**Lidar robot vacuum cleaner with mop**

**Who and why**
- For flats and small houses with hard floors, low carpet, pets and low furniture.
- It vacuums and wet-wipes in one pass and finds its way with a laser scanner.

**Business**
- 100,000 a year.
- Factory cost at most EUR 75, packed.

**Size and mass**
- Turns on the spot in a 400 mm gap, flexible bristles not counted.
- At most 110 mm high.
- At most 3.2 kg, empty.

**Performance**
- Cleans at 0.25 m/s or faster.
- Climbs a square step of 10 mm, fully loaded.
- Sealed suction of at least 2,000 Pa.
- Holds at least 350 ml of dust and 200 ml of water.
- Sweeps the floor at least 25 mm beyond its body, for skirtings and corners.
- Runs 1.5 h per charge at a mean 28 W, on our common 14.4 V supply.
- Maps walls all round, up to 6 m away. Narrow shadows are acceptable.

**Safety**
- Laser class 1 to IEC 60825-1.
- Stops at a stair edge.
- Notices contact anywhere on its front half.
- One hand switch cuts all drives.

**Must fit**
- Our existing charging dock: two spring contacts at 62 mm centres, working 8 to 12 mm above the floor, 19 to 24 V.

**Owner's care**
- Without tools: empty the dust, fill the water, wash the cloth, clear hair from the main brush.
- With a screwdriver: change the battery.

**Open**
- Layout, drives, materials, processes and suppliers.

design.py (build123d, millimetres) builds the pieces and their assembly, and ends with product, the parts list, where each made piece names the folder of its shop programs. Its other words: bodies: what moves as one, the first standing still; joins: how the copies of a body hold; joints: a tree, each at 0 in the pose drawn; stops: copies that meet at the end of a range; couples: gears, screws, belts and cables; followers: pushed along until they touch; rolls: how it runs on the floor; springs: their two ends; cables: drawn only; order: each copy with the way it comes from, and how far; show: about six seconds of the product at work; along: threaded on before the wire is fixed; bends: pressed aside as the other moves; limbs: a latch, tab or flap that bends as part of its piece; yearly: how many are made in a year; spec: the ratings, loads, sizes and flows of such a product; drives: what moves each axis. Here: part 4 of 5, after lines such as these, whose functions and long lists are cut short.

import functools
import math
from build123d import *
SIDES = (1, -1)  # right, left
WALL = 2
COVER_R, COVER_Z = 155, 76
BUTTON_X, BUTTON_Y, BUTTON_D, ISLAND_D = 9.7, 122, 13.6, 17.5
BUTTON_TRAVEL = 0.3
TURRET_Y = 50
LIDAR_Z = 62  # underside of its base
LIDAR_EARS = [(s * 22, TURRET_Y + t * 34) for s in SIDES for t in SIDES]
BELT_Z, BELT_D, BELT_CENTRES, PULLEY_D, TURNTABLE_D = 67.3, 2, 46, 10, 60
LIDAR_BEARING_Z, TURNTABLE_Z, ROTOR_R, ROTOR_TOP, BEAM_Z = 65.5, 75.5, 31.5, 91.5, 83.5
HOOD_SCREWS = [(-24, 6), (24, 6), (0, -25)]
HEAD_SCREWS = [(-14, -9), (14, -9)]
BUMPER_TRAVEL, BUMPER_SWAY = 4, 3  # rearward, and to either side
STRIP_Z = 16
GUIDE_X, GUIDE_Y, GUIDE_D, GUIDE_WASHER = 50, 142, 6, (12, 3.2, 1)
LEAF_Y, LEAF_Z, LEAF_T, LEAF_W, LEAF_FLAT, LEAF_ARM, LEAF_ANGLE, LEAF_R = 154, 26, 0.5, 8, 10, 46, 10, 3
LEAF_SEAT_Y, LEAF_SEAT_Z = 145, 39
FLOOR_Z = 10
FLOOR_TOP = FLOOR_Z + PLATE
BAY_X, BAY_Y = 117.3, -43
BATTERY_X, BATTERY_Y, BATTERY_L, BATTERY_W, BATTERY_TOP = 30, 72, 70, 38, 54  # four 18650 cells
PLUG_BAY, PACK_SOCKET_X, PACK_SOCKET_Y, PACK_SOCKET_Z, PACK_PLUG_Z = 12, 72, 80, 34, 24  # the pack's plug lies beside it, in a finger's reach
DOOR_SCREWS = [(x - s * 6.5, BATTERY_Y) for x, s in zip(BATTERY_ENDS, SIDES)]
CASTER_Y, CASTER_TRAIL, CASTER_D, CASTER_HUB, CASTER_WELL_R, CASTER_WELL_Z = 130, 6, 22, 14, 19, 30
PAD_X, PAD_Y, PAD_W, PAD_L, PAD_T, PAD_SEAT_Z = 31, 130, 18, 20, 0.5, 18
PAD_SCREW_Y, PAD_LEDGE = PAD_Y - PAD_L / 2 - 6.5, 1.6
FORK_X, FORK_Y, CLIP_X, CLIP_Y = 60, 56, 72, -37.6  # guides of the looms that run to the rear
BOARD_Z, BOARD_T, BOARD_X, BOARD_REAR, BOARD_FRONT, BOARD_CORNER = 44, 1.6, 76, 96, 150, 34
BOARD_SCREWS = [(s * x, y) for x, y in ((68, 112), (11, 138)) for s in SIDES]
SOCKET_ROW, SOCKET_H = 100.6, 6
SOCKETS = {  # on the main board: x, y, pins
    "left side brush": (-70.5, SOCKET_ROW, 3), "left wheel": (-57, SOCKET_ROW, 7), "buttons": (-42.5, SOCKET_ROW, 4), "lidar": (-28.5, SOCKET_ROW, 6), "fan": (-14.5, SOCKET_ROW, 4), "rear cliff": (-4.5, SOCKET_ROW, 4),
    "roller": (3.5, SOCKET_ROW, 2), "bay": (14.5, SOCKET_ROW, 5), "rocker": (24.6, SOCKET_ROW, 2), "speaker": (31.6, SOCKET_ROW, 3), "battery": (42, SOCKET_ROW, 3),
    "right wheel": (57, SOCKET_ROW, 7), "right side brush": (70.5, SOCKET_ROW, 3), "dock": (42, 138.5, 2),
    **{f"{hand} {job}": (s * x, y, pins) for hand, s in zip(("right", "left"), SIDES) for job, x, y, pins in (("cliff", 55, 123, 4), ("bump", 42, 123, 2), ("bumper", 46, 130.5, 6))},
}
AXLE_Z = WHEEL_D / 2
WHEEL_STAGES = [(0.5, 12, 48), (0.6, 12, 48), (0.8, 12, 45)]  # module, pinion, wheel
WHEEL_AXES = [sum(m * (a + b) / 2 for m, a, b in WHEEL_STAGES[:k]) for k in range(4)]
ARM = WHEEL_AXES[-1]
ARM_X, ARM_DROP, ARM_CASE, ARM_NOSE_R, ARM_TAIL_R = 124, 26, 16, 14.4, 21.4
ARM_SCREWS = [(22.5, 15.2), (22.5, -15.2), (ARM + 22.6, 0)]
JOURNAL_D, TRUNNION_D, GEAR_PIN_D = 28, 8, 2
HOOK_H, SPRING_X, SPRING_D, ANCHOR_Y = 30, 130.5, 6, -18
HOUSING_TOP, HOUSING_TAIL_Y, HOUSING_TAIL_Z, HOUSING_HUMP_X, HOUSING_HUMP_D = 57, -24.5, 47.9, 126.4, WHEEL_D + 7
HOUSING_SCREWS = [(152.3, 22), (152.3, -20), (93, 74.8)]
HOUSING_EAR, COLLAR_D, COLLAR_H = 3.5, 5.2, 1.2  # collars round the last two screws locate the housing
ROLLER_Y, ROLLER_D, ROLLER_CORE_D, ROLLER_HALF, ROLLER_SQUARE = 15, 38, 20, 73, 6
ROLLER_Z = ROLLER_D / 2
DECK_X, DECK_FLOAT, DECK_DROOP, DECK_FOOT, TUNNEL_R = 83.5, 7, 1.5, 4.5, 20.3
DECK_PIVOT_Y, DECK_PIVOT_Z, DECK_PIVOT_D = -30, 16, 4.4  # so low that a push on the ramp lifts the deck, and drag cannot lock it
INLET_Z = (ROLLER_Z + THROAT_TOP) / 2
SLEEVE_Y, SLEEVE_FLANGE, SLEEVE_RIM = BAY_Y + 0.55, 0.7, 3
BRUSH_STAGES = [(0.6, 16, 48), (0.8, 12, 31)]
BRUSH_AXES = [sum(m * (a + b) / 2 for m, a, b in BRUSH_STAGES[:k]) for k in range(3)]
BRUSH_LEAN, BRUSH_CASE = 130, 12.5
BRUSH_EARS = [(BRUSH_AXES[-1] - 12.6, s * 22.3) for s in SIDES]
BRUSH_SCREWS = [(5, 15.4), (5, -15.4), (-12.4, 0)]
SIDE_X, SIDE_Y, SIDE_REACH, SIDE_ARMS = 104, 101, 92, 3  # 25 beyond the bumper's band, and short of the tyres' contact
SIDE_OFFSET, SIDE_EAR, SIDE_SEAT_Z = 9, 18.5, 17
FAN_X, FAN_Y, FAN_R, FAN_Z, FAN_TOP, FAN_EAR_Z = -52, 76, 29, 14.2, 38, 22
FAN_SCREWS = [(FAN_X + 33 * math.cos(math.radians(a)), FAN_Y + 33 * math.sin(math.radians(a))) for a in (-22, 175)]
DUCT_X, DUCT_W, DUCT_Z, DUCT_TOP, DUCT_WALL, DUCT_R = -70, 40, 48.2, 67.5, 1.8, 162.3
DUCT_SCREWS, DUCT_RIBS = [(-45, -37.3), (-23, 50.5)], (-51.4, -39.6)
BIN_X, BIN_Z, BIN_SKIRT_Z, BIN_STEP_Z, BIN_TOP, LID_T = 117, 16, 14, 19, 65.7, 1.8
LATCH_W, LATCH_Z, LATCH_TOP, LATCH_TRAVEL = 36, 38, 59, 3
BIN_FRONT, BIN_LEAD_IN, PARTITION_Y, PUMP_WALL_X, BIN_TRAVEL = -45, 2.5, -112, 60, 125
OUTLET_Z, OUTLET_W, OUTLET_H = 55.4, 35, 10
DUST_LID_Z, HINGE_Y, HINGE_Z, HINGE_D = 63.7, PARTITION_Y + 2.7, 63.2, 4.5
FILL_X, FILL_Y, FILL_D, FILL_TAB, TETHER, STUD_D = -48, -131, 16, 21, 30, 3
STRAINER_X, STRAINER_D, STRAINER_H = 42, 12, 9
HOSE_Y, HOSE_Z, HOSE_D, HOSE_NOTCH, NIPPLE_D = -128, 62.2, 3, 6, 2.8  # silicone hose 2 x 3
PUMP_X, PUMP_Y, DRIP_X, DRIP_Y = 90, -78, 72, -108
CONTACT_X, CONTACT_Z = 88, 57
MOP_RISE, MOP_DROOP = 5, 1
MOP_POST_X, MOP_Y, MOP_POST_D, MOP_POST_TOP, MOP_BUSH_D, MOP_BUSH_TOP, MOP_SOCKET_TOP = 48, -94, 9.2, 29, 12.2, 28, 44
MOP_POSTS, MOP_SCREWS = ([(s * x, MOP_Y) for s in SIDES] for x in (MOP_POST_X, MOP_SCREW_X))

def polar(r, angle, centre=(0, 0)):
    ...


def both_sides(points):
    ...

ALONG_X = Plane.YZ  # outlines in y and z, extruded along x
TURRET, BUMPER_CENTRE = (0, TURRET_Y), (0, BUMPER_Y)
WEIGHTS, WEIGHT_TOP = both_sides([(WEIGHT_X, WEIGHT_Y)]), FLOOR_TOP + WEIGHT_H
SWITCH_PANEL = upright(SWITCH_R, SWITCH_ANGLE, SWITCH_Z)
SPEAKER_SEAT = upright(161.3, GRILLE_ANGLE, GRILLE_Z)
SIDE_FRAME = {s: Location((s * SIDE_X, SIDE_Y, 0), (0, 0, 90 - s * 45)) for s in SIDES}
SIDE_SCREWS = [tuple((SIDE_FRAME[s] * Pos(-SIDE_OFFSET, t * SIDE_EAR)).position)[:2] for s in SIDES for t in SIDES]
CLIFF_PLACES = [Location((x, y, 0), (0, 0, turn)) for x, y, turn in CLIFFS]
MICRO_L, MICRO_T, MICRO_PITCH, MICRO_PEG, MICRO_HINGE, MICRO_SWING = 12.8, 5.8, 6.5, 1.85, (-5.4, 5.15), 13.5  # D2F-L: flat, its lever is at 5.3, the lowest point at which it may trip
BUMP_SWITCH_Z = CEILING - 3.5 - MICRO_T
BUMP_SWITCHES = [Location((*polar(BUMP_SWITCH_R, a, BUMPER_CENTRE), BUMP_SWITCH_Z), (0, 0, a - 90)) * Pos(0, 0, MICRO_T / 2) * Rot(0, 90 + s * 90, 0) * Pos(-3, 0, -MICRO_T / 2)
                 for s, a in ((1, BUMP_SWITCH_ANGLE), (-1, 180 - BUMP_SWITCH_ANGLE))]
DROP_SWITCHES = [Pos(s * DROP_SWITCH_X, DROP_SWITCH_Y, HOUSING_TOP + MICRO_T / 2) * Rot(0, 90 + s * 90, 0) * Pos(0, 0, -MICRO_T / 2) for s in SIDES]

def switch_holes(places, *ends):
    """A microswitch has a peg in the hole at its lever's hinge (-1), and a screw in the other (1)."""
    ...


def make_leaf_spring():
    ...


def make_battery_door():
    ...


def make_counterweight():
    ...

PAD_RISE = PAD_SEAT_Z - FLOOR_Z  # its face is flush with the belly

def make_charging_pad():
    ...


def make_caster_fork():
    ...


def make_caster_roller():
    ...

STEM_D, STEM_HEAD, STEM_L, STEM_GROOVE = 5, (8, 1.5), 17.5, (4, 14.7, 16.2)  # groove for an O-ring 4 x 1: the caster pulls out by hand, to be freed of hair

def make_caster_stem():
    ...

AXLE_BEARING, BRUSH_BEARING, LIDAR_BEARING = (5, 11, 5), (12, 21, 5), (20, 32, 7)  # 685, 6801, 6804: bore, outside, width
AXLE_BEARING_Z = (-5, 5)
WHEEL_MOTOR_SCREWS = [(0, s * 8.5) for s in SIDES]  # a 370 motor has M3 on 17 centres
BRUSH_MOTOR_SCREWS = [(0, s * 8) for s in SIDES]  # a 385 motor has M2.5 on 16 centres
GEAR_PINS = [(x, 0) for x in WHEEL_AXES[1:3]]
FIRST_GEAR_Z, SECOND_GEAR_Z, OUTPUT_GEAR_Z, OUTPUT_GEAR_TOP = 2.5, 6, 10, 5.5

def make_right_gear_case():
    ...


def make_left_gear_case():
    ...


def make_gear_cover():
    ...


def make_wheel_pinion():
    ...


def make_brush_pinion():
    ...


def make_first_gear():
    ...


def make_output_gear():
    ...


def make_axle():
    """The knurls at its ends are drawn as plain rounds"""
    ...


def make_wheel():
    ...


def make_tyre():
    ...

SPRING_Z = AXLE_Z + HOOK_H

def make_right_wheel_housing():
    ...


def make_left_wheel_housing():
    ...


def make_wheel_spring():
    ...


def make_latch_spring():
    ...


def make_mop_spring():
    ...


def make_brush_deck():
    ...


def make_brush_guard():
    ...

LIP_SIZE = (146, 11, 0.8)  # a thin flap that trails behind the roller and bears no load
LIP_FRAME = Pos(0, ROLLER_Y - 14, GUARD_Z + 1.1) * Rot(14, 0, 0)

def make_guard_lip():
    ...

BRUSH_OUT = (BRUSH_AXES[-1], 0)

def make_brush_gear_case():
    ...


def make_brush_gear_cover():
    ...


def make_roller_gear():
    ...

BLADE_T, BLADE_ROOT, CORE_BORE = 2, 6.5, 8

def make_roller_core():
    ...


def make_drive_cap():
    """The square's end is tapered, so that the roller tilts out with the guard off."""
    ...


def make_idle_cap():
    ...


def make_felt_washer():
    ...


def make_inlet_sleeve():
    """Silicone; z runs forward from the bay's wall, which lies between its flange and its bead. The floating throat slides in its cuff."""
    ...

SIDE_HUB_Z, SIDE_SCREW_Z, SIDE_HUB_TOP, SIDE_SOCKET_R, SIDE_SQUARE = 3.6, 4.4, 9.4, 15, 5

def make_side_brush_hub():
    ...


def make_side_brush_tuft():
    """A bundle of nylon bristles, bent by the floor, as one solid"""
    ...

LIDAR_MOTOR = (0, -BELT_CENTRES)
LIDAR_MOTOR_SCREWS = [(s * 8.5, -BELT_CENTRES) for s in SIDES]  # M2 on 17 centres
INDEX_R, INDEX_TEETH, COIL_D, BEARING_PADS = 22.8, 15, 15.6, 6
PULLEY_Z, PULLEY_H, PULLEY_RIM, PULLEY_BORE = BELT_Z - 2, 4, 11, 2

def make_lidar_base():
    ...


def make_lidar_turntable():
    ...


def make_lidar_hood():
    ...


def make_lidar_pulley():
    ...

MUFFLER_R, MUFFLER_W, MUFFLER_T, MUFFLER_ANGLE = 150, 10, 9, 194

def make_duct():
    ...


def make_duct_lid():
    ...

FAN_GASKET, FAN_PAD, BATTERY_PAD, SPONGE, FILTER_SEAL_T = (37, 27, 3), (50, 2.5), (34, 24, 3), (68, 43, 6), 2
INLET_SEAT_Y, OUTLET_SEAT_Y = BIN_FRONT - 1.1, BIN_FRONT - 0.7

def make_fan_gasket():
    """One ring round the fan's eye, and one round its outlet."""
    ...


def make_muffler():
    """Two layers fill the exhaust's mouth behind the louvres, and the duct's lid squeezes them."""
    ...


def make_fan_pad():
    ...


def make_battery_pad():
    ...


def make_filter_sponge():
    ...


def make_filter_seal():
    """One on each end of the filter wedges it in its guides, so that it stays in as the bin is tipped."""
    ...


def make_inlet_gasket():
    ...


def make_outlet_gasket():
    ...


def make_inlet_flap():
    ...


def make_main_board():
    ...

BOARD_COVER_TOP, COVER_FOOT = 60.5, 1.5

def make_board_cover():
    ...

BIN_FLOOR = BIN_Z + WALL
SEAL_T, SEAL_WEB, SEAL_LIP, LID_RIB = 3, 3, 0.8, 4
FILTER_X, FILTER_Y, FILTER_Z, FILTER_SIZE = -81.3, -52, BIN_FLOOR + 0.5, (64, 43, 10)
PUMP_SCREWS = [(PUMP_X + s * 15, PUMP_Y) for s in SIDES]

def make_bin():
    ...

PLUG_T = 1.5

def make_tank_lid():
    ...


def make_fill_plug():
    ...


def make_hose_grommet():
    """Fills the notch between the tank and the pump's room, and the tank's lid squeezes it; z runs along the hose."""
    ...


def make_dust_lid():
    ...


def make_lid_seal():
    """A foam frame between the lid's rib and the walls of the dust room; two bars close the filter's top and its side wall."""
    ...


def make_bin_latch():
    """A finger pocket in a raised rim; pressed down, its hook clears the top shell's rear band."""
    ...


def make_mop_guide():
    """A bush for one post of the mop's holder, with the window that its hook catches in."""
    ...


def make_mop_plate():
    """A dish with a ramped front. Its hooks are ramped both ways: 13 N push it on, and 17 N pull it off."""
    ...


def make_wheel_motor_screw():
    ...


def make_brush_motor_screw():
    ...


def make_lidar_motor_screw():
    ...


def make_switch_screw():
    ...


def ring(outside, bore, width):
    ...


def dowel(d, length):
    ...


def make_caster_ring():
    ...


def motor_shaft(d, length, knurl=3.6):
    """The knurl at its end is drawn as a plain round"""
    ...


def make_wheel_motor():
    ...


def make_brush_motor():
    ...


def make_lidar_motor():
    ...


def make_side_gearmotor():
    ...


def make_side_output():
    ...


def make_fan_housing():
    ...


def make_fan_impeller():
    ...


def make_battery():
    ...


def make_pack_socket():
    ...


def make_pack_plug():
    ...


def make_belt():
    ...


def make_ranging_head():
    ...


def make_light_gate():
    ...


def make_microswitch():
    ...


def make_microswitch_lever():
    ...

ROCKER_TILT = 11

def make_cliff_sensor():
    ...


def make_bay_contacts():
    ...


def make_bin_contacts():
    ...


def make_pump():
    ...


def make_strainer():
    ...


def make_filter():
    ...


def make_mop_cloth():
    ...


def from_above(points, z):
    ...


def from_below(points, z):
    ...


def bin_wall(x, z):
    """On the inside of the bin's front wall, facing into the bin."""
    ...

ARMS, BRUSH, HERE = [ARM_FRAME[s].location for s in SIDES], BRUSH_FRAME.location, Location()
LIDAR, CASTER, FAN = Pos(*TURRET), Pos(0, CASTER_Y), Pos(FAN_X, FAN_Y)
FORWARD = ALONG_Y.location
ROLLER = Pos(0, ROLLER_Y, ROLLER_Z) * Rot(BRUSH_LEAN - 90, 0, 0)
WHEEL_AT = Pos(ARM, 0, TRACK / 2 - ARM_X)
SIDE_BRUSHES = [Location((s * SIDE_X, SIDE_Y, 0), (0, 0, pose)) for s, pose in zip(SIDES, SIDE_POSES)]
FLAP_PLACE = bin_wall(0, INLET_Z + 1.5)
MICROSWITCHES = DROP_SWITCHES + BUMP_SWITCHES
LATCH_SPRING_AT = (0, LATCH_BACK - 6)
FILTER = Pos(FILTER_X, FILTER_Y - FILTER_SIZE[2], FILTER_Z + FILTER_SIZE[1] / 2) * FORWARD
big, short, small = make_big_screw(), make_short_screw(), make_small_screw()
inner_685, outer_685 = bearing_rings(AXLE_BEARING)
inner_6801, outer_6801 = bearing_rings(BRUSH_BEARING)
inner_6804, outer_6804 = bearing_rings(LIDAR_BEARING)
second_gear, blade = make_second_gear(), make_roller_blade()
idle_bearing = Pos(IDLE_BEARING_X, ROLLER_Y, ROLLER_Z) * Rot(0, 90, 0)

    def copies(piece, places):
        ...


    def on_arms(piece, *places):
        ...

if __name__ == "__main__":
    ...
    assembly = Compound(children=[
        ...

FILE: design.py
        Pos(0, LEAF_Y, LEAF_Z) * make_leaf_spring(),  # Leaf spring-1
        Pos(0, LEAF_SEAT_Y, LEAF_SEAT_Z + LEAF_T) * short,  # Leaf screw-1
        *copies(make_microswitch(), MICROSWITCHES),  # Microswitch
        *copies(make_microswitch_lever(), MICROSWITCHES),  # Microswitch lever
        *copies(make_switch_screw(), from_above(switch_holes(DROP_SWITCHES, 1), HOUSING_TOP + MICRO_T) + from_below(switch_holes(BUMP_SWITCHES, 1), BUMP_SWITCH_Z)),  # Switch screw
        *copies(make_cliff_sensor(), CLIFF_PLACES),  # Cliff sensor

        *copies(make_charging_pad(), from_above(both_sides([(PAD_X, PAD_Y)]), PAD_SEAT_Z - PAD_RISE)),  # Charging pad
        *copies(small, from_above(both_sides([(PAD_X, PAD_SCREW_Y)]), PAD_SEAT_Z + PAD_T)),  # Pad screw
        *copies(make_counterweight(), from_above(WEIGHTS, FLOOR_TOP)),  # Counterweight
        *copies(ring(*GUIDE_WASHER), from_above(WEIGHTS, WEIGHT_TOP)),  # Counterweight washer
        *copies(big, from_above(WEIGHTS, WEIGHT_TOP + GUIDE_WASHER[2])),  # Counterweight screw
        CASTER * make_caster_fork(),  # Caster fork-1
        CASTER * Pos(0, 0, 24.5) * make_caster_stem(),  # Caster stem-1
        CASTER * Pos(0, 0, 24.5 + sum(STEM_GROOVE[1:]) / 2) * make_caster_ring(),  # Caster ring-1
        CASTER * Pos(0, -CASTER_TRAIL, CASTER_D / 2) * Rot(0, 90, 0) * make_caster_roller(),  # Caster roller-1
        CASTER * Pos(-10, -CASTER_TRAIL, CASTER_D / 2) * Rot(0, 90, 0) * dowel(3, 20),  # Caster pin-1
        ARMS[0] * make_right_gear_case(),  # Right gear case-1
        ARMS[1] * make_left_gear_case(),  # Left gear case-1
        *on_arms(make_gear_cover(), Pos(0, 0, ARM_CASE)),  # Gear cover
        *on_arms(small, *from_above(ARM_SCREWS, ARM_CASE + WALL)),  # Gear cover screw
        *copies(make_wheel_motor(), [ARMS[0] * Rot(0, 0, 180), ARMS[1]]),  # Wheel motor
        *on_arms(motor_shaft(2, 6.2)),  # Wheel motor shaft
        *on_arms(make_wheel_motor_screw(), *from_above(WHEEL_MOTOR_SCREWS, WALL)),  # Wheel motor screw
        *on_arms(make_wheel_pinion(), Pos(0, 0, 2.2)),  # Wheel pinion
        *on_arms(dowel(GEAR_PIN_D, 18), *from_above(GEAR_PINS, 0)),  # Gear pin
        *on_arms(make_first_gear(), Pos(*GEAR_PINS[0], FIRST_GEAR_Z)),  # First gear
        *on_arms(second_gear, Pos(*GEAR_PINS[1], SECOND_GEAR_Z)),  # Second gear
        *on_arms(make_output_gear(), Pos(ARM, 0, OUTPUT_GEAR_Z)),  # Output gear
        *on_arms(make_axle(), Pos(ARM, 0)),  # Axle
        *on_arms(inner_685, *[Pos(ARM, 0, z) for z in AXLE_BEARING_Z]),  # Axle bearing inner ring
        *on_arms(outer_685, *[Pos(ARM, 0, z) for z in AXLE_BEARING_Z]),  # Axle bearing outer ring
        *on_arms(make_wheel(), WHEEL_AT),  # Wheel
        *on_arms(make_tyre(), WHEEL_AT),  # Tyre
        HERE * make_right_wheel_housing(),  # Right wheel housing-1
        HERE * make_left_wheel_housing(),  # Left wheel housing-1
        *copies(big, from_above(both_sides(HOUSING_SCREWS), AXLE_Z + HOUSING_EAR)),  # Housing screw
        *copies(make_wheel_spring(), [Pos(s * SPRING_X, ANCHOR_Y + 2.2, SPRING_Z) * FORWARD for s in SIDES]),  # Wheel spring
        HERE * make_brush_deck(),  # Brush deck-1
        HERE * make_brush_guard(),  # Brush guard-1
        LIP_FRAME * Pos(0, 0, -LIP_SIZE[2]) * make_guard_lip(),  # Guard lip-1
        BRUSH * make_brush_gear_case(),  # Brush gear case-1
        BRUSH * Pos(0, 0, BRUSH_CASE) * make_brush_gear_cover(),  # Brush gear cover-1
        *copies(small, [BRUSH * place for place in from_above(BRUSH_SCREWS, BRUSH_CASE + WALL)]),  # Brush cover screw
        *copies(small, [BRUSH * place for place in from_above(BRUSH_EARS, WALL)]),  # Brush case screw
        BRUSH * make_brush_motor(),  # Brush motor-1
        BRUSH * motor_shaft(2.3, 12),  # Brush motor shaft-1
        *copies(make_brush_motor_screw(), [BRUSH * place for place in from_above(BRUSH_MOTOR_SCREWS, WALL)]),  # Brush motor screw
        BRUSH * Pos(0, 0, 8) * make_brush_pinion(),  # Brush pinion-1
        BRUSH * Pos(BRUSH_AXES[1], 0) * dowel(GEAR_PIN_D, 14),  # Brush gear pin-1
        BRUSH * Pos(BRUSH_AXES[1], 0, 12.1) * Rot(180, 0, 0) * second_gear,  # Second gear-3
        BRUSH * Pos(*BRUSH_OUT) * make_roller_gear(),  # Roller gear-1
        BRUSH * Pos(*BRUSH_OUT, -BRUSH_BEARING[2]) * inner_6801,  # Drive bearing inner ring-1
        BRUSH * Pos(*BRUSH_OUT, -BRUSH_BEARING[2]) * outer_6801,  # Drive bearing outer ring-1
        idle_bearing * inner_685,  # Idle bearing inner ring-1
        idle_bearing * outer_685,  # Idle bearing outer ring-1
        ROLLER * Rot(0, 90, 0) * make_roller_core(),  # Roller core-1
        ROLLER * Rot(0, 90, 0) * Pos(0, 0, ROLLER_HALF) * make_drive_cap(),  # Drive cap-1
        ROLLER * Rot(0, -90, 0) * Pos(0, 0, ROLLER_HALF) * make_idle_cap(),  # Idle cap-1
        *copies(make_felt_washer(), [ROLLER * Rot(0, s * 90, 0) * Pos(0, 0, ROLLER_HALF + WALL) for s in SIDES]),  # Felt washer
        *copies(blade, [ROLLER * Rot(a, 0, 0) * Pos(0, BLADE_ROOT, -BLADE_T / 2) for a in (0, 180)]),  # Roller blade
        *copies(blade, [ROLLER * Rot(a, 0, 0) * Pos(0, BLADE_ROOT, -BLADE_T / 2) for a in (90, 270)]),  # Bristle strip
        Pos(0, SLEEVE_Y, INLET_Z) * FORWARD * make_inlet_sleeve(),  # Inlet sleeve-1
        *copies(make_side_gearmotor(), SIDE_FRAME.values()),  # Side brush gearmotor
        *copies(make_side_output(), SIDE_BRUSHES),  # Side brush shaft
        *copies(small, from_above(SIDE_SCREWS, SIDE_SEAT_Z + WALL)),  # Gearmotor screw
        *copies(make_side_brush_hub(), SIDE_BRUSHES),  # Side brush hub
        *copies(make_side_brush_tuft(), [hub * Rot(0, 0, k * 360 / SIDE_ARMS) for hub in SIDE_BRUSHES for k in range(SIDE_ARMS)]),  # Side brush tuft
        *copies(small, from_below(both_sides([(SIDE_X, SIDE_Y)]), SIDE_SCREW_Z)),  # Side brush screw
        FAN * make_fan_housing(),  # Fan housing-1
        FAN * make_fan_impeller(),  # Fan impeller-1
        FAN * Pos(0, 0, FLOOR_TOP) * make_fan_pad(),  # Fan pad-1
        *copies(small, from_above(FAN_SCREWS, FAN_EAR_Z + WALL)),  # Fan screw
        FAN * Pos(0, 0, FAN_TOP) * make_fan_gasket(),  # Fan gasket-1
        HERE * make_duct(),  # Duct-1
        HERE * make_duct_lid(),  # Duct lid-1
        *copies(make_muffler(), [Pos(0, 0, DUCT_Z + DUCT_WALL + k * MUFFLER_T) for k in range(2)]),  # Muffler
        *copies(big, from_above(DUCT_SCREWS, DUCT_Z + DUCT_WALL)),  # Duct screw
        LIDAR * make_lidar_base(),  # Lidar base-1
        *copies(small, from_below(LIDAR_EARS, LIDAR_Z)),  # Lidar screw
        LIDAR * Pos(*LIDAR_MOTOR, LIDAR_Z) * make_lidar_motor(),  # Lidar motor-1
        LIDAR * Pos(*LIDAR_MOTOR, LIDAR_Z) * motor_shaft(2, PULLEY_Z + PULLEY_H - LIDAR_Z),  # Lidar motor shaft-1
        *copies(make_lidar_motor_screw(), [LIDAR * place for place in from_above(LIDAR_MOTOR_SCREWS, LIDAR_Z + WALL)]),  # Lidar motor screw
        LIDAR * Pos(*LIDAR_MOTOR, PULLEY_Z) * make_lidar_pulley(),  # Lidar pulley-1
        LIDAR * Pos(0, 0, BELT_Z) * Rot(0, 0, -90) * make_belt(),  # Lidar belt-1
        LIDAR * Pos(0, 0, LIDAR_BEARING_Z) * inner_6804,  # Lidar bearing inner ring-1
        LIDAR * Pos(0, 0, LIDAR_BEARING_Z) * outer_6804,  # Lidar bearing outer ring-1
        LIDAR * Pos(0, 0, LIDAR_Z + 2 * WALL) * ring(COIL_D, 4, 5.5),  # Fixed coil-1
        LIDAR * Pos(0, 0, TURNTABLE_Z - WALL - 1.4) * ring(COIL_D - 0.6, 4, 1.4),  # Turning coil-1
        LIDAR * Pos(0, INDEX_R, LIDAR_Z + WALL) * make_light_gate(),  # Lidar encoder-1
        LIDAR * make_lidar_turntable(),  # Lidar turntable-1
        LIDAR * make_ranging_head(),  # Lidar ranging head-1
        *copies(small, [LIDAR * place for place in from_above(HEAD_SCREWS, TURNTABLE_Z + 7.5)]),  # Head screw
        LIDAR * make_lidar_hood(),  # Lidar hood-1
        *copies(small, [LIDAR * place for place in from_above(HOOD_SCREWS, ROTOR_TOP)]),  # Hood screw
        Pos(0, 0, BOARD_Z) * make_main_board(),  # Main board-1
        HERE * make_board_cover(),  # Board cover-1
        *copies(big, from_above(BOARD_SCREWS, BOARD_Z + BOARD_T + COVER_FOOT)),  # Board screw
        Pos(BATTERY_X, BATTERY_Y, FLOOR_Z + WALL + BATTERY_W / 2) * make_battery(),  # Battery-1
        Pos(BATTERY_X - 15, BATTERY_Y, BATTERY_TOP - WALL - BATTERY_PAD[2]) * make_battery_pad(),  # Battery pad-1
        Pos(PACK_SOCKET_X, PACK_SOCKET_Y) * make_pack_socket(),  # Battery socket-1
        Pos(PACK_SOCKET_X, PACK_SOCKET_Y) * make_pack_plug(),  # Battery plug-1
        Pos(0, 0, FLOOR_Z) * make_battery_door(),  # Battery door-1
        *copies(small, from_below(DOOR_SCREWS, FLOOR_Z)),  # Door screw
        Pos(CONTACT_X, BAY_Y + 0.4, CONTACT_Z) * FORWARD * make_bay_contacts(),  # Bay contacts-1
        HERE * make_bin(),  # Bin-1
        HERE * make_tank_lid(),  # Tank lid-1
        HERE * make_dust_lid(),  # Dust lid-1
        Pos(0, 0, DUST_LID_Z - SEAL_T) * make_lid_seal(),  # Lid seal-1
        Pos(FILL_X, FILL_Y, BIN_TOP + LID_T - PLUG_T) * make_fill_plug(),  # Fill plug-1
        Pos(PUMP_WALL_X - 0.05, HOSE_Y, HOSE_Z) * ALONG_X.location * make_hose_grommet(),  # Hose grommet-1
        HERE * make_bin_latch(),  # Bin latch-1
        Pos(*LATCH_SPRING_AT, BIN_FLOOR) * make_latch_spring(),  # Latch spring-1
        FILTER * make_filter(),  # Filter-1
        *copies(make_filter_seal(), [FILTER * Pos(-s * FILTER_SIZE[0] / 2, 0, FILTER_SIZE[2] / 2) * Rot(0, -s * 90, 0) for s in SIDES]),  # Filter seal
        Pos(FILTER_X, FILTER_Y - FILTER_SIZE[2] - SPONGE[2], FILTER_Z + SPONGE[1] / 2) * FORWARD * make_filter_sponge(),  # Filter sponge-1
        FLAP_PLACE * make_inlet_flap(),  # Inlet flap-1
        Pos(0, INLET_SEAT_Y, INLET_Z) * FORWARD * make_inlet_gasket(),  # Inlet gasket-1
        Pos(DUCT_X, OUTLET_SEAT_Y, OUTLET_Z) * FORWARD * make_outlet_gasket(),  # Outlet gasket-1
        Pos(CONTACT_X, BIN_FRONT - 0.05, CONTACT_Z) * FORWARD * make_bin_contacts(),  # Bin contacts-1
        bin_wall(CONTACT_X, CONTACT_Z - 10) * dowel(6, 3),  # Bin magnet-1
        Pos(PUMP_X, PUMP_Y, BIN_FLOOR) * make_pump(),  # Water pump-1
        *copies(small, from_above(PUMP_SCREWS, BIN_FLOOR + 8)),  # Pump screw
        Pos(STRAINER_X, HOSE_Y, BIN_FLOOR) * make_strainer(),  # Strainer-1
        *copies(make_mop_guide(), [Location(at, 90 - s * 90) for at, s in zip(MOP_POSTS, SIDES)]),  # Mop guide
        *copies(small, from_below(MOP_SCREWS, BIN_Z - WALL)),  # Mop screw
        *copies(make_mop_spring(), from_above(MOP_POSTS, MOP_POST_TOP)),  # Mop spring
        HERE * make_mop_plate(),  # Mop plate-1
        HERE * make_mop_cloth(),  # Mop cloth-1
    ])


# ---------------------------------------------------------------- product


def each(name, *numbers):
    """Copies of a piece: all up to one number, or those from one number to another."""
    first, last = (1, *numbers)[-2:]
    return [f"{name}-{k}" for k in range(first, last + 1)]


def one(*names, k=1):
    return [f"{name}-{k}" for name in names]


def made(material, finish, *names, **more):
    return {name: {"folder": name.lower().replace(" ", "_"), "material": material, "finish": finish, **more} for name in names}


def bought(what, *names, **more):
    return {name: {"bought": what, **more} for name in names}


def tapped(d, pitch, points):
    return [{"male": False, "d": d, "pitch": pitch, "from": [x, y, 0], "to": [x, y, -4]} for x, y in points]


def hinge(name, on, at, axis, **more):
    return {"name": name, "type": "hinge", "on": on, "moves": name, "at": list(at), "axis": list(axis), **more}


def slide(name, on, at, axis, travel, **more):
    return {"name": name, "type": "slide", "on": on, "moves": name, "at": list(at), "axis": list(axis), "range": [0, travel], **more}


def put(names, way=None, travel=40, **more):
    names = [names] if isinstance(names, str) else names
    return {"put": names, **({"from": list(way), "travel": travel} if way else {}), **more}


def spot(place, *point):
    return [round(v, 2) for v in (place * Pos(*point)).position]


def pointing(place, *way):
    return [round(v, 4) for v in (place * Pos(*way)).position - place.position]


RIGHT, LEFT, AHEAD, BEHIND, UP, DOWN = (1, 0, 0), (-1, 0, 0), (0, 1, 0), (0, -1, 0), (0, 0, 1), (0, 0, -1)
BLACK, GLOSS, IVORY, SMOKED = "#1b1b1d plastic", "#2b2b2d plastic", "#e9e6dc plastic", "#202023 plastic"
STEEL = dict(material="steel", finish="steel")
CAN = dict(material="steel", finish="zinc steel")
DARK = dict(material="PC", finish="black plastic")
CATCH_SWING, HOOK_SWING = 4.5, 4
HANDS = (("right", "Right", 1, 1), ("left", "Left", -1, 2))  # name, piece's prefix, side, copy's number

PIECES = {
    **made("ABS", BLACK, "Chassis", "Top shell", "Bumper", "Bumper strip", "Battery door", "Right wheel housing", "Left wheel housing", "Brush deck", "Brush guard",
           "Duct", "Wheel", "Button bezel", "Roller core", "Drive cap", "Idle cap"),
    **made("ABS", GLOSS, "Top cover"),
    **made("ABS", "#3c3d40 plastic", "Button", "Bin latch", "Mop plate"),
    **made("PC-ABS", BLACK, "Turret guard", "Lidar base", "Lidar turntable", "Lidar hood"),
    **made("PC", SMOKED, "Bin", "Dust lid"),
    **made("PC", SMOKED, "Tank lid", set=True),  # these two are moulded with ridges, which the weld flattens
    **made("ABS", BLACK, "Duct lid", set=True),
    **made("PC", "#0e0e10 plastic", "Sensor window"),
    **made("PC", "clear", "Board cover"),
    **made("PBT-GF30", BLACK, "Right gear case", "Left gear case", "Gear cover", "Brush gear case", "Brush gear cover"),
    **made("acetal (POM)", IVORY, "First gear", "Output gear", "Brush pinion", "Roller gear"),
    **made("acetal (POM)", BLACK, "Caster fork", "Mop guide"),
    **made("PA6", IVORY, "Wheel pinion", "Second gear", "Caster roller"),
    **made("PA6", BLACK, "Side brush hub"),
    **made("TPE", "dark grey rubber", "Tyre"),
    **made("silicone", "grey rubber", "Inlet sleeve", "Fill plug", "Hose grommet"),
    **made("rubber EPDM", "grey rubber", "Roller blade", "Guard lip", "Inlet flap"),
    **made("foam", "dark grey foam", "Fan gasket", "Inlet gasket", "Outlet gasket", "Fan pad", "Battery pad", "Filter sponge", "Filter seal", "Lid seal", "Muffler"),
    **made("felt", "grey felt", "Felt washer"),
    **made("aluminium 5052-H32", "#4a4a4d anodised aluminium", "Cap disc"),
    **made("brass C260", "nickel", "Charging pad"),
    **made("brass C360", "brass", "Lidar pulley"),
    **made("cold-heading steel C10C", "zinc steel", "Counterweight"),
    **made("stainless spring steel 301", "stainless steel", "Leaf spring", flexible=True),
    **made("stainless steel 304", "stainless steel", "Wheel spring", "Latch spring", "Mop spring", "Caster stem", "Axle"),
    **made("FR4", "green", "Main board", "Button board"),
    **bought("TAPPING 2.9x9.5", "Shell screw", "Housing screw", "Duct screw", "Board screw", "Counterweight screw"),
    **bought("TAPPING 2.9x6.5", "Guide screw", "Leaf screw"),
    **bought("TAPPING 2.2x13", "Turret screw"),
    **bought("TAPPING 2.2x6.5", "Button board screw", "Bumper screw", "Pad screw", "Gear cover screw", "Brush cover screw", "Brush case screw", "Gearmotor screw",
             "Side brush screw", "Fan screw", "Lidar screw", "Head screw", "Hood screw", "Door screw", "Pump screw", "Mop screw"),
    **bought("TAPPING 1.6x10", "Switch screw"),
    **bought("ISO7045 M3x4", "Wheel motor screw"),  # the motors' screws are ordered with a nylon locking patch
    **bought("ISO7045 M2.5x5", "Brush motor screw"),
    **bought("ISO7045 M2x4", "Lidar motor screw"),
    **bought("fender washer M3, 3.2 x 12 x 1", "Guide washer", "Counterweight washer", **CAN, grams=0.8),
    **bought("ORING 4x1", "Caster ring"),
    **bought("knurled pin 3 x 20, straight knurl 3 long at one end", "Caster pin", material="stainless steel 304", finish="stainless steel", grams=1.1),  # drawn plain
    **bought("ISO2338 2x18", "Gear pin"),
    **bought("ISO2338 2x14", "Brush gear pin"),
    **bought("MAGNET 6x3", "Bin magnet"),
    **bought("BEARING 685", "Axle bearing inner ring", "Axle bearing outer ring", "Idle bearing inner ring", "Idle bearing outer ring"),
    **bought("BEARING 6801", "Drive bearing inner ring", "Drive bearing outer ring"),
    **bought("BEARING 6804", "Lidar bearing inner ring", "Lidar bearing outer ring"),
    **bought(name := "brushed DC motor 370, 12 V 5 W, 6000 rpm, with knurled shaft, Hall encoder and suppression capacitors", "Wheel motor", **CAN, grams=56, threads=tapped(3, 0.5, WHEEL_MOTOR_SCREWS)),
    **bought(name, "Wheel motor shaft", **STEEL, grams=0.3),
    **bought(name := "small brushed DC motor 385, 12 V, 9500 rpm, with knurled shaft and suppression capacitors", "Brush motor", **CAN, grams=75, threads=tapped(2.5, 0.45, BRUSH_MOTOR_SCREWS)),
    **bought(name, "Brush motor shaft", **STEEL, grams=0.5),
    **bought(name := "small brushed DC motor 300, 6 V, 5000 rpm, with knurled shaft and suppression capacitor", "Lidar motor", **CAN, grams=22, threads=tapped(2, 0.4, [(s * 8.5, 0) for s in SIDES])),
    **bought(name, "Lidar motor shaft", **STEEL, grams=0.25),
    **bought(name := "side brush gear motor 12 V 1.5 W, 50:1, 150 rpm, 0.03 N m, with suppression capacitors", "Side brush gearmotor", **CAN, grams=52),
    **bought(name, "Side brush shaft", material="acetal (POM)", finish=IVORY, grams=0.5),
    **bought(name := "brushless suction fan motor 14.4 V 20 W, 26000 rpm, 2500 Pa, with driver and Hall speed sensor", "Fan housing", **DARK, grams=105),
    **bought(name, "Fan impeller", material="PC", finish=IVORY, grams=10),
    **bought("diaphragm water pump 12 V 1 W, 30 ml/min, with suppression capacitor", "Water pump", material="PP", finish=IVORY, grams=35),
    **bought("lithium-ion battery pack 14.4 V 3.2 Ah, 4 x 18650 in shrink sleeve, with lead, protection board and thermistor", "Battery", material="lithium-ion cells", finish="blue plastic", grams=200),
    **bought("round drive belt 2 mm, endless, 200 long", "Lidar belt", material="rubber EPDM", finish="black rubber", grams=0.8, flexible=True),
    **bought(name := "rotary transformer module 5 V 1 W, DC in and out, with inverter, rectifier and optical data link", "Fixed coil", material="ferrite", finish="copper", grams=4),
    **bought(name, "Turning coil", material="ferrite", finish="copper", grams=1),
    **bought("slotted optical encoder 5 V, open collector, 3 mm gap", "Lidar encoder", **DARK, grams=0.5),
    **bought("laser triangulation ranging module 5 V 0.8 W, class 1, 0.15 to 8 m", "Lidar ranging head", **DARK, grams=18),
    **bought(name := "lever microswitch D2F-L, 1 A 30 V", "Microswitch", material="pbt", finish="black plastic", grams=0.5),
    **bought(name, "Microswitch lever", material="stainless steel 301", finish="stainless steel", grams=0.1),
    **bought(name := "tactile switch 6 x 6 x 5, surface mount, 1.6 N", "Tactile switch", material="pa6", finish="black plastic", grams=0.25),
    **bought(name, "Tactile plunger", material="pom", finish="grey plastic", grams=0.03),
    **bought(name := "snap-in rocker switch KCD11, on-off, 3 A", "Power switch", material="pa66", finish="black plastic", grams=1.4),
    **bought(name, "Power rocker", material="pa66", finish=GLOSS, grams=0.5),
    **bought("mylar cone speaker 28 mm, 8 ohm 0.5 W", "Speaker", material="zinc steel", finish="black paint", grams=5.5),
    **bought("infrared cliff sensor 3.3 V, snap-in, for a 1.7 mm panel", "Cliff sensor", **DARK, grams=2),
    **bought("infrared proximity sensor 3.3 V", "Front sensor", **DARK, grams=1),
    **bought("infrared receiver 38 kHz 3.3 V", "Dock receiver", **DARK, grams=1),
    **bought("infrared receiver 38 kHz 3.3 V in a hood", "Homing receiver", **DARK, grams=1),
    **bought("infrared distance sensor 3.3 V with window", "Wall sensor", material="PC", finish="#050506 plastic", grams=3),
    **bought("spring contact connector, 2 pins 1 A, 2 mm stroke, with Hall sensor", "Bay contacts", **DARK, grams=2),
    **bought("polarised panel socket, 3 pins 5 A", "Battery socket", **DARK, grams=2),
    **bought("polarised cable plug, 3 pins 5 A", "Battery plug", material="pa66", finish=IVORY, grams=1),
    **bought("sintered inlet strainer 100 um, barbed for 2 mm hose", "Strainer", material="PP", finish=IVORY, grams=0.4),
    **bought("contact pad connector, 2 pins 1 A", "Bin contacts", **DARK, grams=1),
    **bought("pleated filter cartridge E11, 64 x 43 x 10", "Filter", material="filter paper", finish="white", grams=12),
    **bought("nylon bristle strip 146 x 12.5", "Bristle strip", material="nylon bristles", finish="black plastic", grams=3, flexible=True),
    **bought("nylon bristle tuft, 82 long", "Side brush tuft", material="nylon bristles", finish="#6b6b6d plastic", grams=0.8, flexible=True),
    **bought("microfibre mop pad with self-adhesive hook tape", "Mop cloth", material="fabric", finish="grey fabric", grams=15),
}

BODIES = {
    "chassis": ["Chassis-1"],
    "bumper": one("Bumper", "Sensor window", "Wall sensor", "Bumper strip") + each("Front sensor", 3) + each("Dock receiver", 2) + each("Homing receiver", 2) + each("Bumper screw", 4),
    "caster": one("Caster fork", "Caster stem", "Caster ring", "Caster pin"),
    "caster roller": one("Caster roller"),
    "deck": one("Brush deck", "Brush guard", "Guard lip", "Brush gear case", "Brush gear cover", "Brush motor", "Brush gear pin", "Drive bearing outer ring", "Idle bearing outer ring")
    + each("Brush cover screw", 3) + each("Brush case screw", 2) + each("Brush motor screw", 2),
    "roller": one("Roller core", "Drive cap", "Idle cap", "Roller gear", "Drive bearing inner ring", "Idle bearing inner ring") + each("Felt washer", 2) + each("Roller blade", 2) + each("Bristle strip", 2),
    "brush gear": ["Second gear-3"],
    "brush rotor": one("Brush motor shaft", "Brush pinion"),
    "lidar": one("Lidar turntable", "Lidar hood", "Lidar ranging head", "Turning coil", "Lidar bearing outer ring") + each("Head screw", 2) + each("Hood screw", 3),
    "lidar rotor": one("Lidar motor shaft", "Lidar pulley"),
    "fan": one("Fan impeller"),
    "rocker": one("Power rocker"),
    "bin": one("Bin", "Tank lid", "Fill plug", "Hose grommet", "Latch spring", "Filter", "Filter sponge", "Inlet flap", "Inlet gasket", "Outlet gasket", "Bin contacts", "Bin magnet",
               "Water pump", "Strainer")
    + each("Filter seal", 2) + each("Pump screw", 2) + each("Mop guide", 2) + each("Mop screw", 2) + each("Mop spring", 2),
    "mop": one("Mop plate", "Mop cloth"),
    "latch": one("Bin latch"),
    "dust lid": one("Dust lid", "Lid seal"),
}
JOINTS = [
    slide("bumper", "chassis", (0, GUIDE_Y, STRIP_Z), BEHIND, BUMPER_TRAVEL),  # a slanting blow moves it along one arm of its V slots, or about one post, and trips that side's switch alone
    hinge("caster", "chassis", (0, CASTER_Y, CASTER_WELL_Z), UP),
    hinge("caster roller", "caster", (0, CASTER_Y - CASTER_TRAIL, CASTER_D / 2), RIGHT),
    hinge("deck", "chassis", (0, DECK_PIVOT_Y, DECK_PIVOT_Z), RIGHT, range=[-DECK_DROOP, DECK_FLOAT], holds_by="load", lifted=True),  # it rides on the floor, and hangs on its stop when that falls away
    hinge("roller", "deck", (0, ROLLER_Y, ROLLER_Z), RIGHT),
    hinge("brush gear", "deck", spot(BRUSH, BRUSH_AXES[1], 0, 7), RIGHT),
    hinge("brush rotor", "deck", spot(BRUSH, 0, 0, 0), RIGHT),
    hinge("lidar", "chassis", (*TURRET, BELT_Z), UP),
    hinge("lidar rotor", "chassis", spot(LIDAR, *LIDAR_MOTOR, BELT_Z), UP),
    hinge("fan", "chassis", (FAN_X, FAN_Y, FAN_Z + 9), UP),
    hinge("rocker", "chassis", spot(SWITCH_PANEL.location, 0, 0, 0.75), pointing(SWITCH_PANEL.location, 1, 0, 0), range=[0, 2 * ROCKER_TILT], holds_by=one("Power switch", "Power rocker")),
    slide("bin", "chassis", (0, BIN_FRONT, BIN_Z), BEHIND, BIN_TRAVEL, after={"latch": LATCH_TRAVEL}, comes_out=True),
    slide("mop", "bin", (0, MOP_Y, BIN_Z), UP, MOP_RISE, holds_by="load", lifted=True) | {"range": [-MOP_DROOP, MOP_RISE]},  # its springs press it on the floor
    slide("latch", "bin", (*LATCH_SPRING_AT, LATCH_Z), DOWN, LATCH_TRAVEL),
    hinge("dust lid", "bin", (0, HINGE_Y, HINGE_Z), RIGHT, range=[0, 95], after={"latch": LATCH_TRAVEL, "bin": BIN_TRAVEL, "lid catch": CATCH_SWING}, holds_by="hand"),  # shut, its catch holds it
]
JOINS = [
    ["Top cover-1", "Top shell-1", "snap"], ["Cap disc-1", "Turret guard-1", "glue"], ["Speaker-1", "Top shell-1", "glue"], ["Power switch-1", "Chassis-1", "snap"],
    *[[copy, "Button board-1", "solder"] for copy in each("Tactile switch", 2)],
    *[[copy, "Bumper-1", "glue"] for copy in one("Sensor window", "Wall sensor") + each("Front sensor", 3) + each("Dock receiver", 2) + each("Homing receiver", 2)],
    *[[copy, "Chassis-1", "snap"] for copy in each("Cliff sensor", 6)],
    ["Caster stem-1", "Caster fork-1", "press"], ["Caster pin-1", "Caster fork-1", "press"], ["Caster ring-1", "Caster stem-1", "snap"],
    ["Brush guard-1", "Brush deck-1", "snap"], ["Guard lip-1", "Brush guard-1", "glue"], ["Brush gear pin-1", "Brush gear case-1", "press"], ["Brush gear pin-1", "Brush gear cover-1", "press"],
    ["Brush pinion-1", "Brush motor shaft-1", "press"],
    ["Drive bearing outer ring-1", "Brush gear case-1", "press"], ["Drive bearing inner ring-1", "Roller gear-1", "press"], ["Idle bearing inner ring-1", "Idle cap-1", "glue"],
    ["Felt washer-1", "Drive cap-1", "press"], ["Felt washer-2", "Idle cap-1", "press"],
    *[[copy, "Roller core-1", "glue"] for copy in one("Drive cap", "Idle cap") + each("Roller blade", 2) + each("Bristle strip", 2)],
    ["Inlet sleeve-1", "Chassis-1", "press"], ["Fan gasket-1", "Fan housing-1", "glue"], ["Fan pad-1", "Chassis-1", "glue"], ["Muffler-1", "Duct-1", "glue"], ["Muffler-2", "Muffler-1", "glue"],
    ["Duct lid-1", "Duct-1", "weld"], ["Tank lid-1", "Bin-1", "weld"],  # ultrasonic; the lids are drawn with their moulded ridges melted flat
    ["Lidar pulley-1", "Lidar motor shaft-1", "press"], ["Lidar bearing inner ring-1", "Lidar base-1", "glue"], ["Lidar bearing outer ring-1", "Lidar turntable-1", "glue"],
    ["Fixed coil-1", "Lidar base-1", "glue"], ["Turning coil-1", "Lidar turntable-1", "glue"], ["Lidar encoder-1", "Lidar base-1", "glue"],
    ["Battery pad-1", "Chassis-1", "glue"], ["Battery socket-1", "Chassis-1", "glue"], ["Battery plug-1", "Battery socket-1", "press"], ["Bay contacts-1", "Chassis-1", "glue"],
    ["Lid seal-1", "Dust lid-1", "glue"], ["Fill plug-1", "Tank lid-1", "press"], ["Strainer-1", "Bin-1", "press"],
    *[[copy, "Filter-1", "glue"] for copy in each("Filter seal", 2)], *[[copy, "Bin-1", "glue"] for copy in each("Mop spring", 2)],
    ["Mop cloth-1", "Mop plate-1", "glue"],  # only its hook tape is glued: the cloth peels off that for washing
    *[[copy, "Bin-1", "glue"] for copy in one("Inlet flap", "Inlet gasket", "Outlet gasket", "Bin contacts", "Bin magnet")],
]
STOPS = [
    *[{"joint": "bumper", "at": at, "between": one("Bumper strip", "Chassis")} for at in (0, BUMPER_TRAVEL)],
    {"joint": "deck", "at": -DECK_DROOP, "between": one("Brush deck", "Chassis")}, {"joint": "deck", "at": DECK_FLOAT, "between": one("Brush deck", "Left wheel housing")},
    {"joint": "mop", "at": -MOP_DROOP, "between": ["right mop hook", "Mop guide-1"]}, {"joint": "mop", "at": MOP_RISE, "between": one("Mop plate", "Mop guide")},
    {"joint": "latch", "at": 0, "between": one("Bin latch", "Tank lid")}, {"joint": "latch", "at": LATCH_TRAVEL, "between": one("Bin latch", "Bin")},
]
COUPLES = [
    {"follows": "brush gear", "drive": "roller", "ratio": -BRUSH_STAGES[1][2] / BRUSH_STAGES[1][1], "between": ["Second gear-3", "Roller gear-1"]},
    {"follows": "brush rotor", "drive": "brush gear", "ratio": -BRUSH_STAGES[0][2] / BRUSH_STAGES[0][1], "between": ["Brush pinion-1", "Second gear-3"]},
    {"follows": "lidar rotor", "drive": "lidar", "between": one("Lidar pulley", "Lidar turntable"), "belt": "Lidar belt-1"},
]
DRIVES = [
    {"joint": "roller", "by": one("Brush motor", "Brush motor shaft"), "rated": 0.052, "peak": 0.15, "speed": 6600},
    {"joint": "lidar", "by": one("Lidar motor", "Lidar motor shaft"), "rated": 0.003, "peak": 0.012, "speed": 2160},
    {"joint": "fan", "by": one("Fan housing", "Fan impeller"), "rated": 0.005, "peak": 0.01, "speed": 156000},
]
SPRINGS = [{"copy": "Latch spring-1", "from": ["bin", [*LATCH_SPRING_AT, BIN_FLOOR]], "to": ["latch", [*LATCH_SPRING_AT, LATCH_Z]]},
           *[{"copy": copy, "from": ["bin", [*at, MOP_SOCKET_TOP]], "to": ["mop", [*at, MOP_POST_TOP]]} for copy, at in zip(each("Mop spring", 2), MOP_POSTS)]]
FOLLOWERS, ARM_GROUPS = [], []

for hand, Hand, s, k in HANDS:
    arm, wheel, case, housing = f"{hand} arm", f"{hand} wheel", f"{Hand} gear case-1", f"{Hand} wheel housing-1"
    pins, inner, outer = (each(name, 2 * k - 1, 2 * k) for name in ("Gear pin", "Axle bearing inner ring", "Axle bearing outer ring"))
    motor_screws, cover_screws, tufts = each("Wheel motor screw", 2 * k - 1, 2 * k), each("Gear cover screw", 3 * k - 2, 3 * k), each("Side brush tuft", 3 * k - 2, 3 * k)
    train = [f"{hand} rotor", f"{hand} first gear", f"{hand} second gear", wheel]
    gears = one("Wheel pinion", "First gear", "Second gear", "Output gear", k=k)
    BODIES |= {
        arm: [case, *one("Gear cover", "Wheel motor", k=k), *pins, *outer, *motor_screws, *cover_screws],
        wheel: one("Wheel", "Tyre", "Axle", "Output gear", k=k) + inner,
        train[0]: one("Wheel motor shaft", "Wheel pinion", k=k), train[1]: [gears[1]], train[2]: [gears[2]],
        f"{hand} side brush": one("Side brush hub", "Side brush shaft", "Side brush screw", k=k) + tufts,
        f"{hand} button": one("Button", "Tactile plunger", k=k),
        f"{hand} drop switch": [f"Microswitch lever-{k}"], f"{hand} bump switch": [f"Microswitch lever-{k + 2}"],
    }
    JOINTS += [
        hinge(arm, "chassis", (s * ARM_X, ARM, AXLE_Z), RIGHT, range=[0, ARM_DROP], lifted=True),
        *[hinge(name, arm, (s * ARM_X, ARM - x, AXLE_Z), RIGHT) for name, x in zip(train, WHEEL_AXES)],
        hinge(f"{hand} side brush", "chassis", (s * SIDE_X, SIDE_Y, FLOOR_Z), UP),
        slide(f"{hand} button", "chassis", (s * BUTTON_X, BUTTON_Y, COVER_Z), DOWN, BUTTON_TRAVEL, holds_by=one("Tactile switch", "Tactile plunger", k=k)),
        *[hinge(f"{hand} {job} switch", "chassis", spot(place, *MICRO_HINGE, MICRO_T / 2), pointing(place, 0, 0, -1), range=[0, MICRO_SWING])
          for job, place in (("drop", DROP_SWITCHES[k - 1]), ("bump", BUMP_SWITCHES[k - 1]))],
    ]
    JOINS += [
        [gears[0], f"Wheel motor shaft-{k}", "press"], [gears[3], f"Axle-{k}", "press"], [f"Wheel-{k}", f"Axle-{k}", "press"], [f"Tyre-{k}", f"Wheel-{k}", "overmould"],
        *[[copy, case, "press"] for copy in pins + outer], *[[copy, f"Gear cover-{k}", "press"] for copy in pins],
        *[[copy, f"Side brush hub-{k}", "glue"] for copy in tufts],  # potted in epoxy
    ]
    STOPS += [{"joint": arm, "at": at, "between": [case, housing]} for at in (0, ARM_DROP)]
    COUPLES += [{"follows": train[i], "drive": train[i + 1], "ratio": -b / a, "between": gears[i:i + 2]} for i, (_, a, b) in reversed(list(enumerate(WHEEL_STAGES)))]
    DRIVES += [
        {"joint": wheel, "by": one("Wheel motor", "Wheel motor shaft", k=k), "rated": 0.15, "peak": 0.6, "speed": 530},
        {"joint": f"{hand} side brush", "by": one("Side brush gearmotor", "Side brush shaft", k=k), "rated": 0.03, "peak": 0.08, "speed": 900},
    ]
    SPRINGS += [{"copy": f"Wheel spring-{k}", "from": ["chassis", [s * SPRING_X, ANCHOR_Y + 2.2, SPRING_Z]], "to": [arm, [s * SPRING_X, ARM - 2.2, SPRING_Z]]}]
    FOLLOWERS += [{"joint": f"{hand} drop switch", "between": [f"Microswitch lever-{k}", case], "toward": -1},
                  {"joint": f"{hand} bump switch", "between": [f"Microswitch lever-{k + 2}", "Bumper-1"], "toward": -1}]
    outboard, inboard = (s, 0, 0), (-s, 0, 0)
    ARM_GROUPS += [
        {"group": wheel, "steps": [put(f"Wheel-{k}"), put(f"Tyre-{k}", outboard, 20)]},
        {"group": arm, "steps": [
            put(case), put([inner[0], outer[0]], inboard, 25), put([inner[1], outer[1]], outboard, 15), put(pins, outboard, 20),
            put(one("Wheel motor", "Wheel motor shaft", k=k), inboard, 32), put(motor_screws, outboard, 22), put(gears[0], outboard, 18), put(gears[1], outboard, 18), put(gears[2], outboard, 15),
            put(f"Axle-{k}", outboard, 36), put(gears[3], outboard, 12), put(f"Gear cover-{k}", outboard, 12), put(cover_screws, outboard, 14), put("@" + wheel, inboard, 42)]},
        {"group": f"{hand} side brush", "steps": [put(f"Side brush hub-{k}"), put(tufts, DOWN, 10)]},
    ]

ORDER = [
    *ARM_GROUPS,
    {"group": "caster", "steps": [put("Caster fork-1"), put("Caster stem-1", DOWN, 38), put("Caster roller-1", DOWN, 20), put("Caster pin-1", RIGHT, 28), put("Caster ring-1", UP, 5)]},
    {"group": "roller", "steps": [
        put("Roller core-1"), put(each("Roller blade", 2) + each("Bristle strip", 2), RIGHT, 150), put("Drive cap-1", RIGHT, 14), put("Idle cap-1", LEFT, 14),
        put("Felt washer-1", RIGHT, 15), put("Felt washer-2", LEFT, 15), put(one("Idle bearing inner ring", "Idle bearing outer ring"), LEFT, 8)]},
    {"group": "brush drive", "steps": [  # like the wheel arms, it gets a shot of grease before its cover
        put("Brush gear case-1"), put(one("Drive bearing inner ring", "Drive bearing outer ring"), RIGHT, 20), put("Brush gear pin-1", RIGHT, 16),
        put(one("Brush motor", "Brush motor shaft"), LEFT, 22), put(each("Brush motor screw", 2), RIGHT, 20), put("Roller gear-1", RIGHT, 22), put("Second gear-3", RIGHT, 15),
        put("Brush pinion-1", RIGHT, 10), put("Brush gear cover-1", RIGHT, 6), put(each("Brush cover screw", 3), RIGHT, 10)]},
    {"group": "guard", "steps": [put("Brush guard-1"), put("Guard lip-1", DOWN, 5)]},
    {"group": "deck", "steps": [put("Brush deck-1"), put("@brush drive", RIGHT, 70), put(each("Brush case screw", 2), RIGHT, 30)]},
    {"group": "lidar rotor", "steps": [
        put("Lidar turntable-1"), put("Turning coil-1", DOWN, 12), put("Lidar ranging head-1", UP, 20), put(each("Head screw", 2), UP, 18), put("Lidar hood-1", UP, 20), put(each("Hood screw", 3), UP, 10)]},
    {"group": "lidar", "steps": [
        put("Lidar base-1"), put(one("Lidar bearing inner ring", "Lidar bearing outer ring"), UP, 10), put("Fixed coil-1", UP, 10), put("Lidar encoder-1", UP, 15),
        put(one("Lidar motor", "Lidar motor shaft"), DOWN, 12), put(each("Lidar motor screw", 2), UP, 15), put("Lidar pulley-1", UP, 10), put("@lidar rotor", UP, 12),
        put("Lidar belt-1", in_place="wound")]},  # it is endless, and is stretched over the pulleys
    {"group": "button board", "steps": [put("Button board-1"), *[put(one("Tactile switch", "Tactile plunger", k=k), UP, 8) for k in (1, 2)]]},
    {"group": "top shell", "steps": [
        put("Top shell-1"), put("Turret guard-1", UP, 10), put(each("Turret screw", 3), DOWN, 70), put("Cap disc-1", UP, 5), put("@lidar", DOWN, 85), put(each("Lidar screw", 4), DOWN, 60),
        put("@button board", DOWN, 60), put(each("Button board screw", 2), DOWN, 60), put("Speaker-1", DOWN, 55),
        *[put(one("Microswitch", "Microswitch lever", k=k), DOWN, 60) for k in (3, 4)], put(each("Switch screw", 3, 4), DOWN, 60)]},
    {"group": "bumper", "steps": [
        put("Bumper-1"), put("Sensor window-1", AHEAD, 110), put(each("Front sensor", 3) + each("Homing receiver", 2), BEHIND, 175),
        put("Dock receiver-1", LEFT, 20), put("Dock receiver-2", RIGHT, 20), put("Wall sensor-1", LEFT, 20)]},
    {"group": "duct", "steps": [put("Duct-1"), put("Muffler-1", UP, 20), put("Muffler-2", UP, 12), put("Duct lid-1", UP, 10)]},
    {"group": "filter", "steps": [put("Filter-1"), put("Filter seal-1", RIGHT, 5), put("Filter seal-2", LEFT, 5)]},
    {"group": "mop", "steps": [put("Mop plate-1"), put("Mop cloth-1", DOWN, 5)]},
    {"group": "fan", "steps": [put(one("Fan housing", "Fan impeller")), put("Fan gasket-1", UP, 5)]},
    {"group": "dust lid", "steps": [put("Dust lid-1"), put("Lid seal-1", DOWN, 5)]},
    {"group": "bin", "steps": [
        put("Bin-1"), put("Water pump-1", UP, 50), put(each("Pump screw", 2), UP, 50), put("Bin contacts-1", AHEAD, 8), put("Bin magnet-1", path=[[0, -5, 0], [0, 0, 25]]),
        put("Inlet flap-1", path=[[0, -5, 0], [0, 0, 50]]), put(one("Inlet gasket", "Outlet gasket"), AHEAD, 5), put("Latch spring-1", UP, 50), put("Bin latch-1", UP, 35), put("@filter", UP, 50), put("Filter sponge-1", UP, 50),
        put("@dust lid", UP, 20), put("Strainer-1", UP, 50), put("Hose grommet-1", UP, 12), put("Tank lid-1", UP, 14), put("Fill plug-1", UP, 10),
        put(each("Mop spring", 2), DOWN, 32), put(each("Mop guide", 2), DOWN, 16), put(each("Mop screw", 2), DOWN, 10), put("@mop", DOWN, 18)]},
    put("Chassis-1"),
    put("@caster", DOWN, 45),
    put(each("Cliff sensor", 6), UP, 65), put(each("Charging pad", 2), turn={"at": [0, PAD_Y + PAD_L / 2 - PAD_LEDGE, FLOOR_Z + PAD_T], "axis": list(RIGHT), "angle": -20}, path=[[0, -2.8, 1], [0, 0, 65]]), put(each("Pad screw", 2), UP, 60),
    put(each("Counterweight", 2), UP, 60), put(each("Counterweight washer", 2), UP, 40), put(each("Counterweight screw", 2), UP, 45),
    put(one("Power switch", "Power rocker"), pointing(SWITCH_PANEL.location, 0, 0, 1), 25),
    put("Bay contacts-1", BEHIND, 130), put("Battery socket-1", DOWN, 50),
    put("Bumper strip-1", UP, 60), put(each("Guide washer", 2), UP, 55), put(each("Guide screw", 2), UP, 60), put("Leaf spring-1", UP, 50), put("Leaf screw-1", UP, 40),
    put("@deck", UP, 72), put("Inlet sleeve-1", BEHIND, 130),
    put(["@right arm", "@left arm"], UP, 72), put(one("Right wheel housing", "Left wheel housing"), UP, 40), put(each("Housing screw", 6), UP, 45),
    *[put(one("Microswitch", "Microswitch lever", k=k), UP, 15) for k in (1, 2)], put(each("Switch screw", 2), UP, 20), put(each("Wheel spring", 2), UP, 12),
    *[put(one("Side brush gearmotor", "Side brush shaft", k=k), UP, 65) for k in (1, 2)], put(each("Gearmotor screw", 4), UP, 60),
    put("Fan pad-1", UP, 60), put("@fan", UP, 58), put(each("Fan screw", 2), UP, 55), put("@duct", UP, 32), put(each("Duct screw", 2), UP, 30),
    put("Main board-1", UP, 28), put("Board cover-1", UP, 26), put(each("Board screw", 4), UP, 35),
    put("@bin", BEHIND, 130),
    put("@top shell", UP, 60), put(each("Shell screw", 6), DOWN, 68),
    put("@bumper", AHEAD, 170), put(each("Bumper screw", 4), DOWN, 25),  # then the looms of shell and bumper are plugged in through the hatches
    put(each("Button", 2), UP, 30), put("Button bezel-1", UP, 28), put("Top cover-1", UP, 36),
    put("Battery pad-1", DOWN, 55), put("Battery-1", DOWN, 52), put("Battery plug-1", DOWN, 35), put("Battery door-1", DOWN, 14), put(each("Door screw", 2), DOWN, 18),
    put("@roller", turn={"at": [DECK_X - 4.5, ROLLER_Y, ROLLER_Z - 9], "axis": list(AHEAD), "angle": -9}, path=[[-5, 0, -0.8], [-1.2, 0, -4], [0, 0, -40]]), put("@guard", DOWN, 25),
    put(["@right side brush", "@left side brush"], DOWN, 12), put(each("Side brush screw", 2), DOWN, 12),
]


# ---------------------------------------------------------------- cables
# Rail      Source                                         Volts        Amps
# pack      battery socket, through a 5 A fuse             12 to 16.8   2 mean, 4 peak
# VM        pack, through the transistor of the rocker     12 to 16.8   the same; the rocker cuts all drives
# charge    dock pads, fuse, diode and a BQ24650 charger   20 to 16.8   1; 0.1 into a flat pack
# 5 V       step-down converter on VM or on the dock       5            1; the laser's share is switched
# 5 VM      5 V, through the rocker's second transistor    5            0.2; so the rocker stops the scanner on the dock too
# 3.3 V     regulator on 5 V                               3.3          0.4; the infrared sensors' share is switched
#
# Load                            Driver or input                  Socket and cable
# wheel motors, 0.8 A peak        a DRV8871 bridge each            wheel: 2 motor, 3 encoder and 2 drop switch wires
# roller motor, 2 A peak          DRV8870 bridge with a shunt      roller: pair
# side brush motors, 0.4 A        low-side switch and shunt each   side brush: pair
# fan, 1.4 A                      its own driver, on VM            fan: supply, return, speed and tacho
# lidar motor, 0.2 A              low-side switch on 5 VM          lidar: pair
# ranging head and light gate     mapping processor; timer input   lidar: 3 cores to the coil's inverter, 3 to the gate
# pump, 0.1 A; Hall sensor        low-side switch on VM; input     bay: 5 cores, then 2 contacts and a pair in the bin
# cliff sensors                   analogue inputs                  cliff: 3 cores each
# front, wall, dock, homing eyes  analogue and timer inputs        bumper: 3 cores each
# bump switches, buttons          inputs with pull-ups             bump: pair; buttons: 4 cores
# speaker                         amplifier on 5 V                 speaker: pair

# Looms to the deck and the arms are cut 40 longer than drawn, and lie in loops. Those of the top shell and the bumper are taped to them and cut 60 longer:
# their plugs hang out of the hatches while these go on, and are pushed home from above. Plugs and ties are left out
LOOM_Z, ROOF_Z, TAPED_Z = 58.5, 66.8, 68.3  # heights at which the looms cross the battery and the motors, and lie under the deck
WIRE_COLOURS = ("red rubber", "black rubber", "white rubber", "yellow rubber", "blue rubber")


def cable(d, finish, *corners, on="chassis", to=None):
    """A cable through corners that are rounded to 3.5 diameters; its far end is on the body `to`."""
    corners = [Vector(corner) for corner in corners]
    legs = [b - a for a, b in zip(corners, corners[1:])]
    cuts = [0, *[3.5 * d * math.tan(math.radians(a.get_angle(b)) / 2) for a, b in zip(legs, legs[1:])], 0]
    points = []
    for k, leg in enumerate(legs):
        way, room = leg.normalized(), min(1, leg.length / (cuts[k] + cuts[k + 1] or 1))
        ends = [corners[k] + way * cuts[k] * room, corners[k + 1] - way * cuts[k + 1] * room]
        points += [[on, [round(v, 2) for v in point], [round(v, 3) for v in way]] for point in ends[:1 + ((ends[1] - ends[0]).length > 0.5)]]
    points[-1][0] = to or on
    return {"d": d, "finish": finish, "through": points}


def plug(socket, z, offset=0):
    """The start of a cable, which rises from its socket to height z."""
    x, y, _ = SOCKETS[socket]
    return (x + offset, y, BOARD_Z + BOARD_T + SOCKET_H), (x + offset, y, z)


def loom(d, wires, start, *way, tails=None, **bodies):
    """Wires side by side from a socket along a way; they end together, or each with last corners of its own."""
    cables, last = [], (Vector(way[-1]) - Vector(way[-2])).normalized() if not tails else None
    for k in range(wires):
        n = (wires - 1) / 2 - k
        aside = Vector(1, 1, 1) * n * d * 0.75
        corners = [Vector(start[0]) + (n * d * 1.1, 0, 0), Vector(start[1]) + (n * d * 1.1, 0, aside.Z), *[Vector(corner) + aside for corner in way]]
        corners = corners + list(tails[k]) if tails else corners[:-1] + [corners[-1] - last * aside.dot(last)]
        cables.append(cable(d, WIRE_COLOURS[k], *corners, **bodies))
    return cables


def down_onto(point, z):
    return (*point[:2], z), point


def forked(aside, z):
    return (FORK_X + aside, FORK_Y + 9, z), (FORK_X + aside, FORK_Y - 9, z)


def clipped(z):
    return (FORK_X, CLIP_Y, z), (CLIP_X + 8, CLIP_Y, z)


def on_bumper(r, angle, z):
    return *polar(r, angle, BUMPER_CENTRE), z


PANEL, SPEAKER, THIN = SWITCH_PANEL.location, SPEAKER_SEAT.location, 0.8
COIL_LEAD = (-3.6, TURRET_Y + 1)
CABLES = [
    *[cable(1.6, WIRE_COLOURS[k], *plug("battery", 63, 4 * n), *down_onto((PACK_SOCKET_X, PACK_SOCKET_Y + 4 * n, BATTERY_TOP + 1.5), 63)) for k, n in enumerate((-1, 1, 0))],
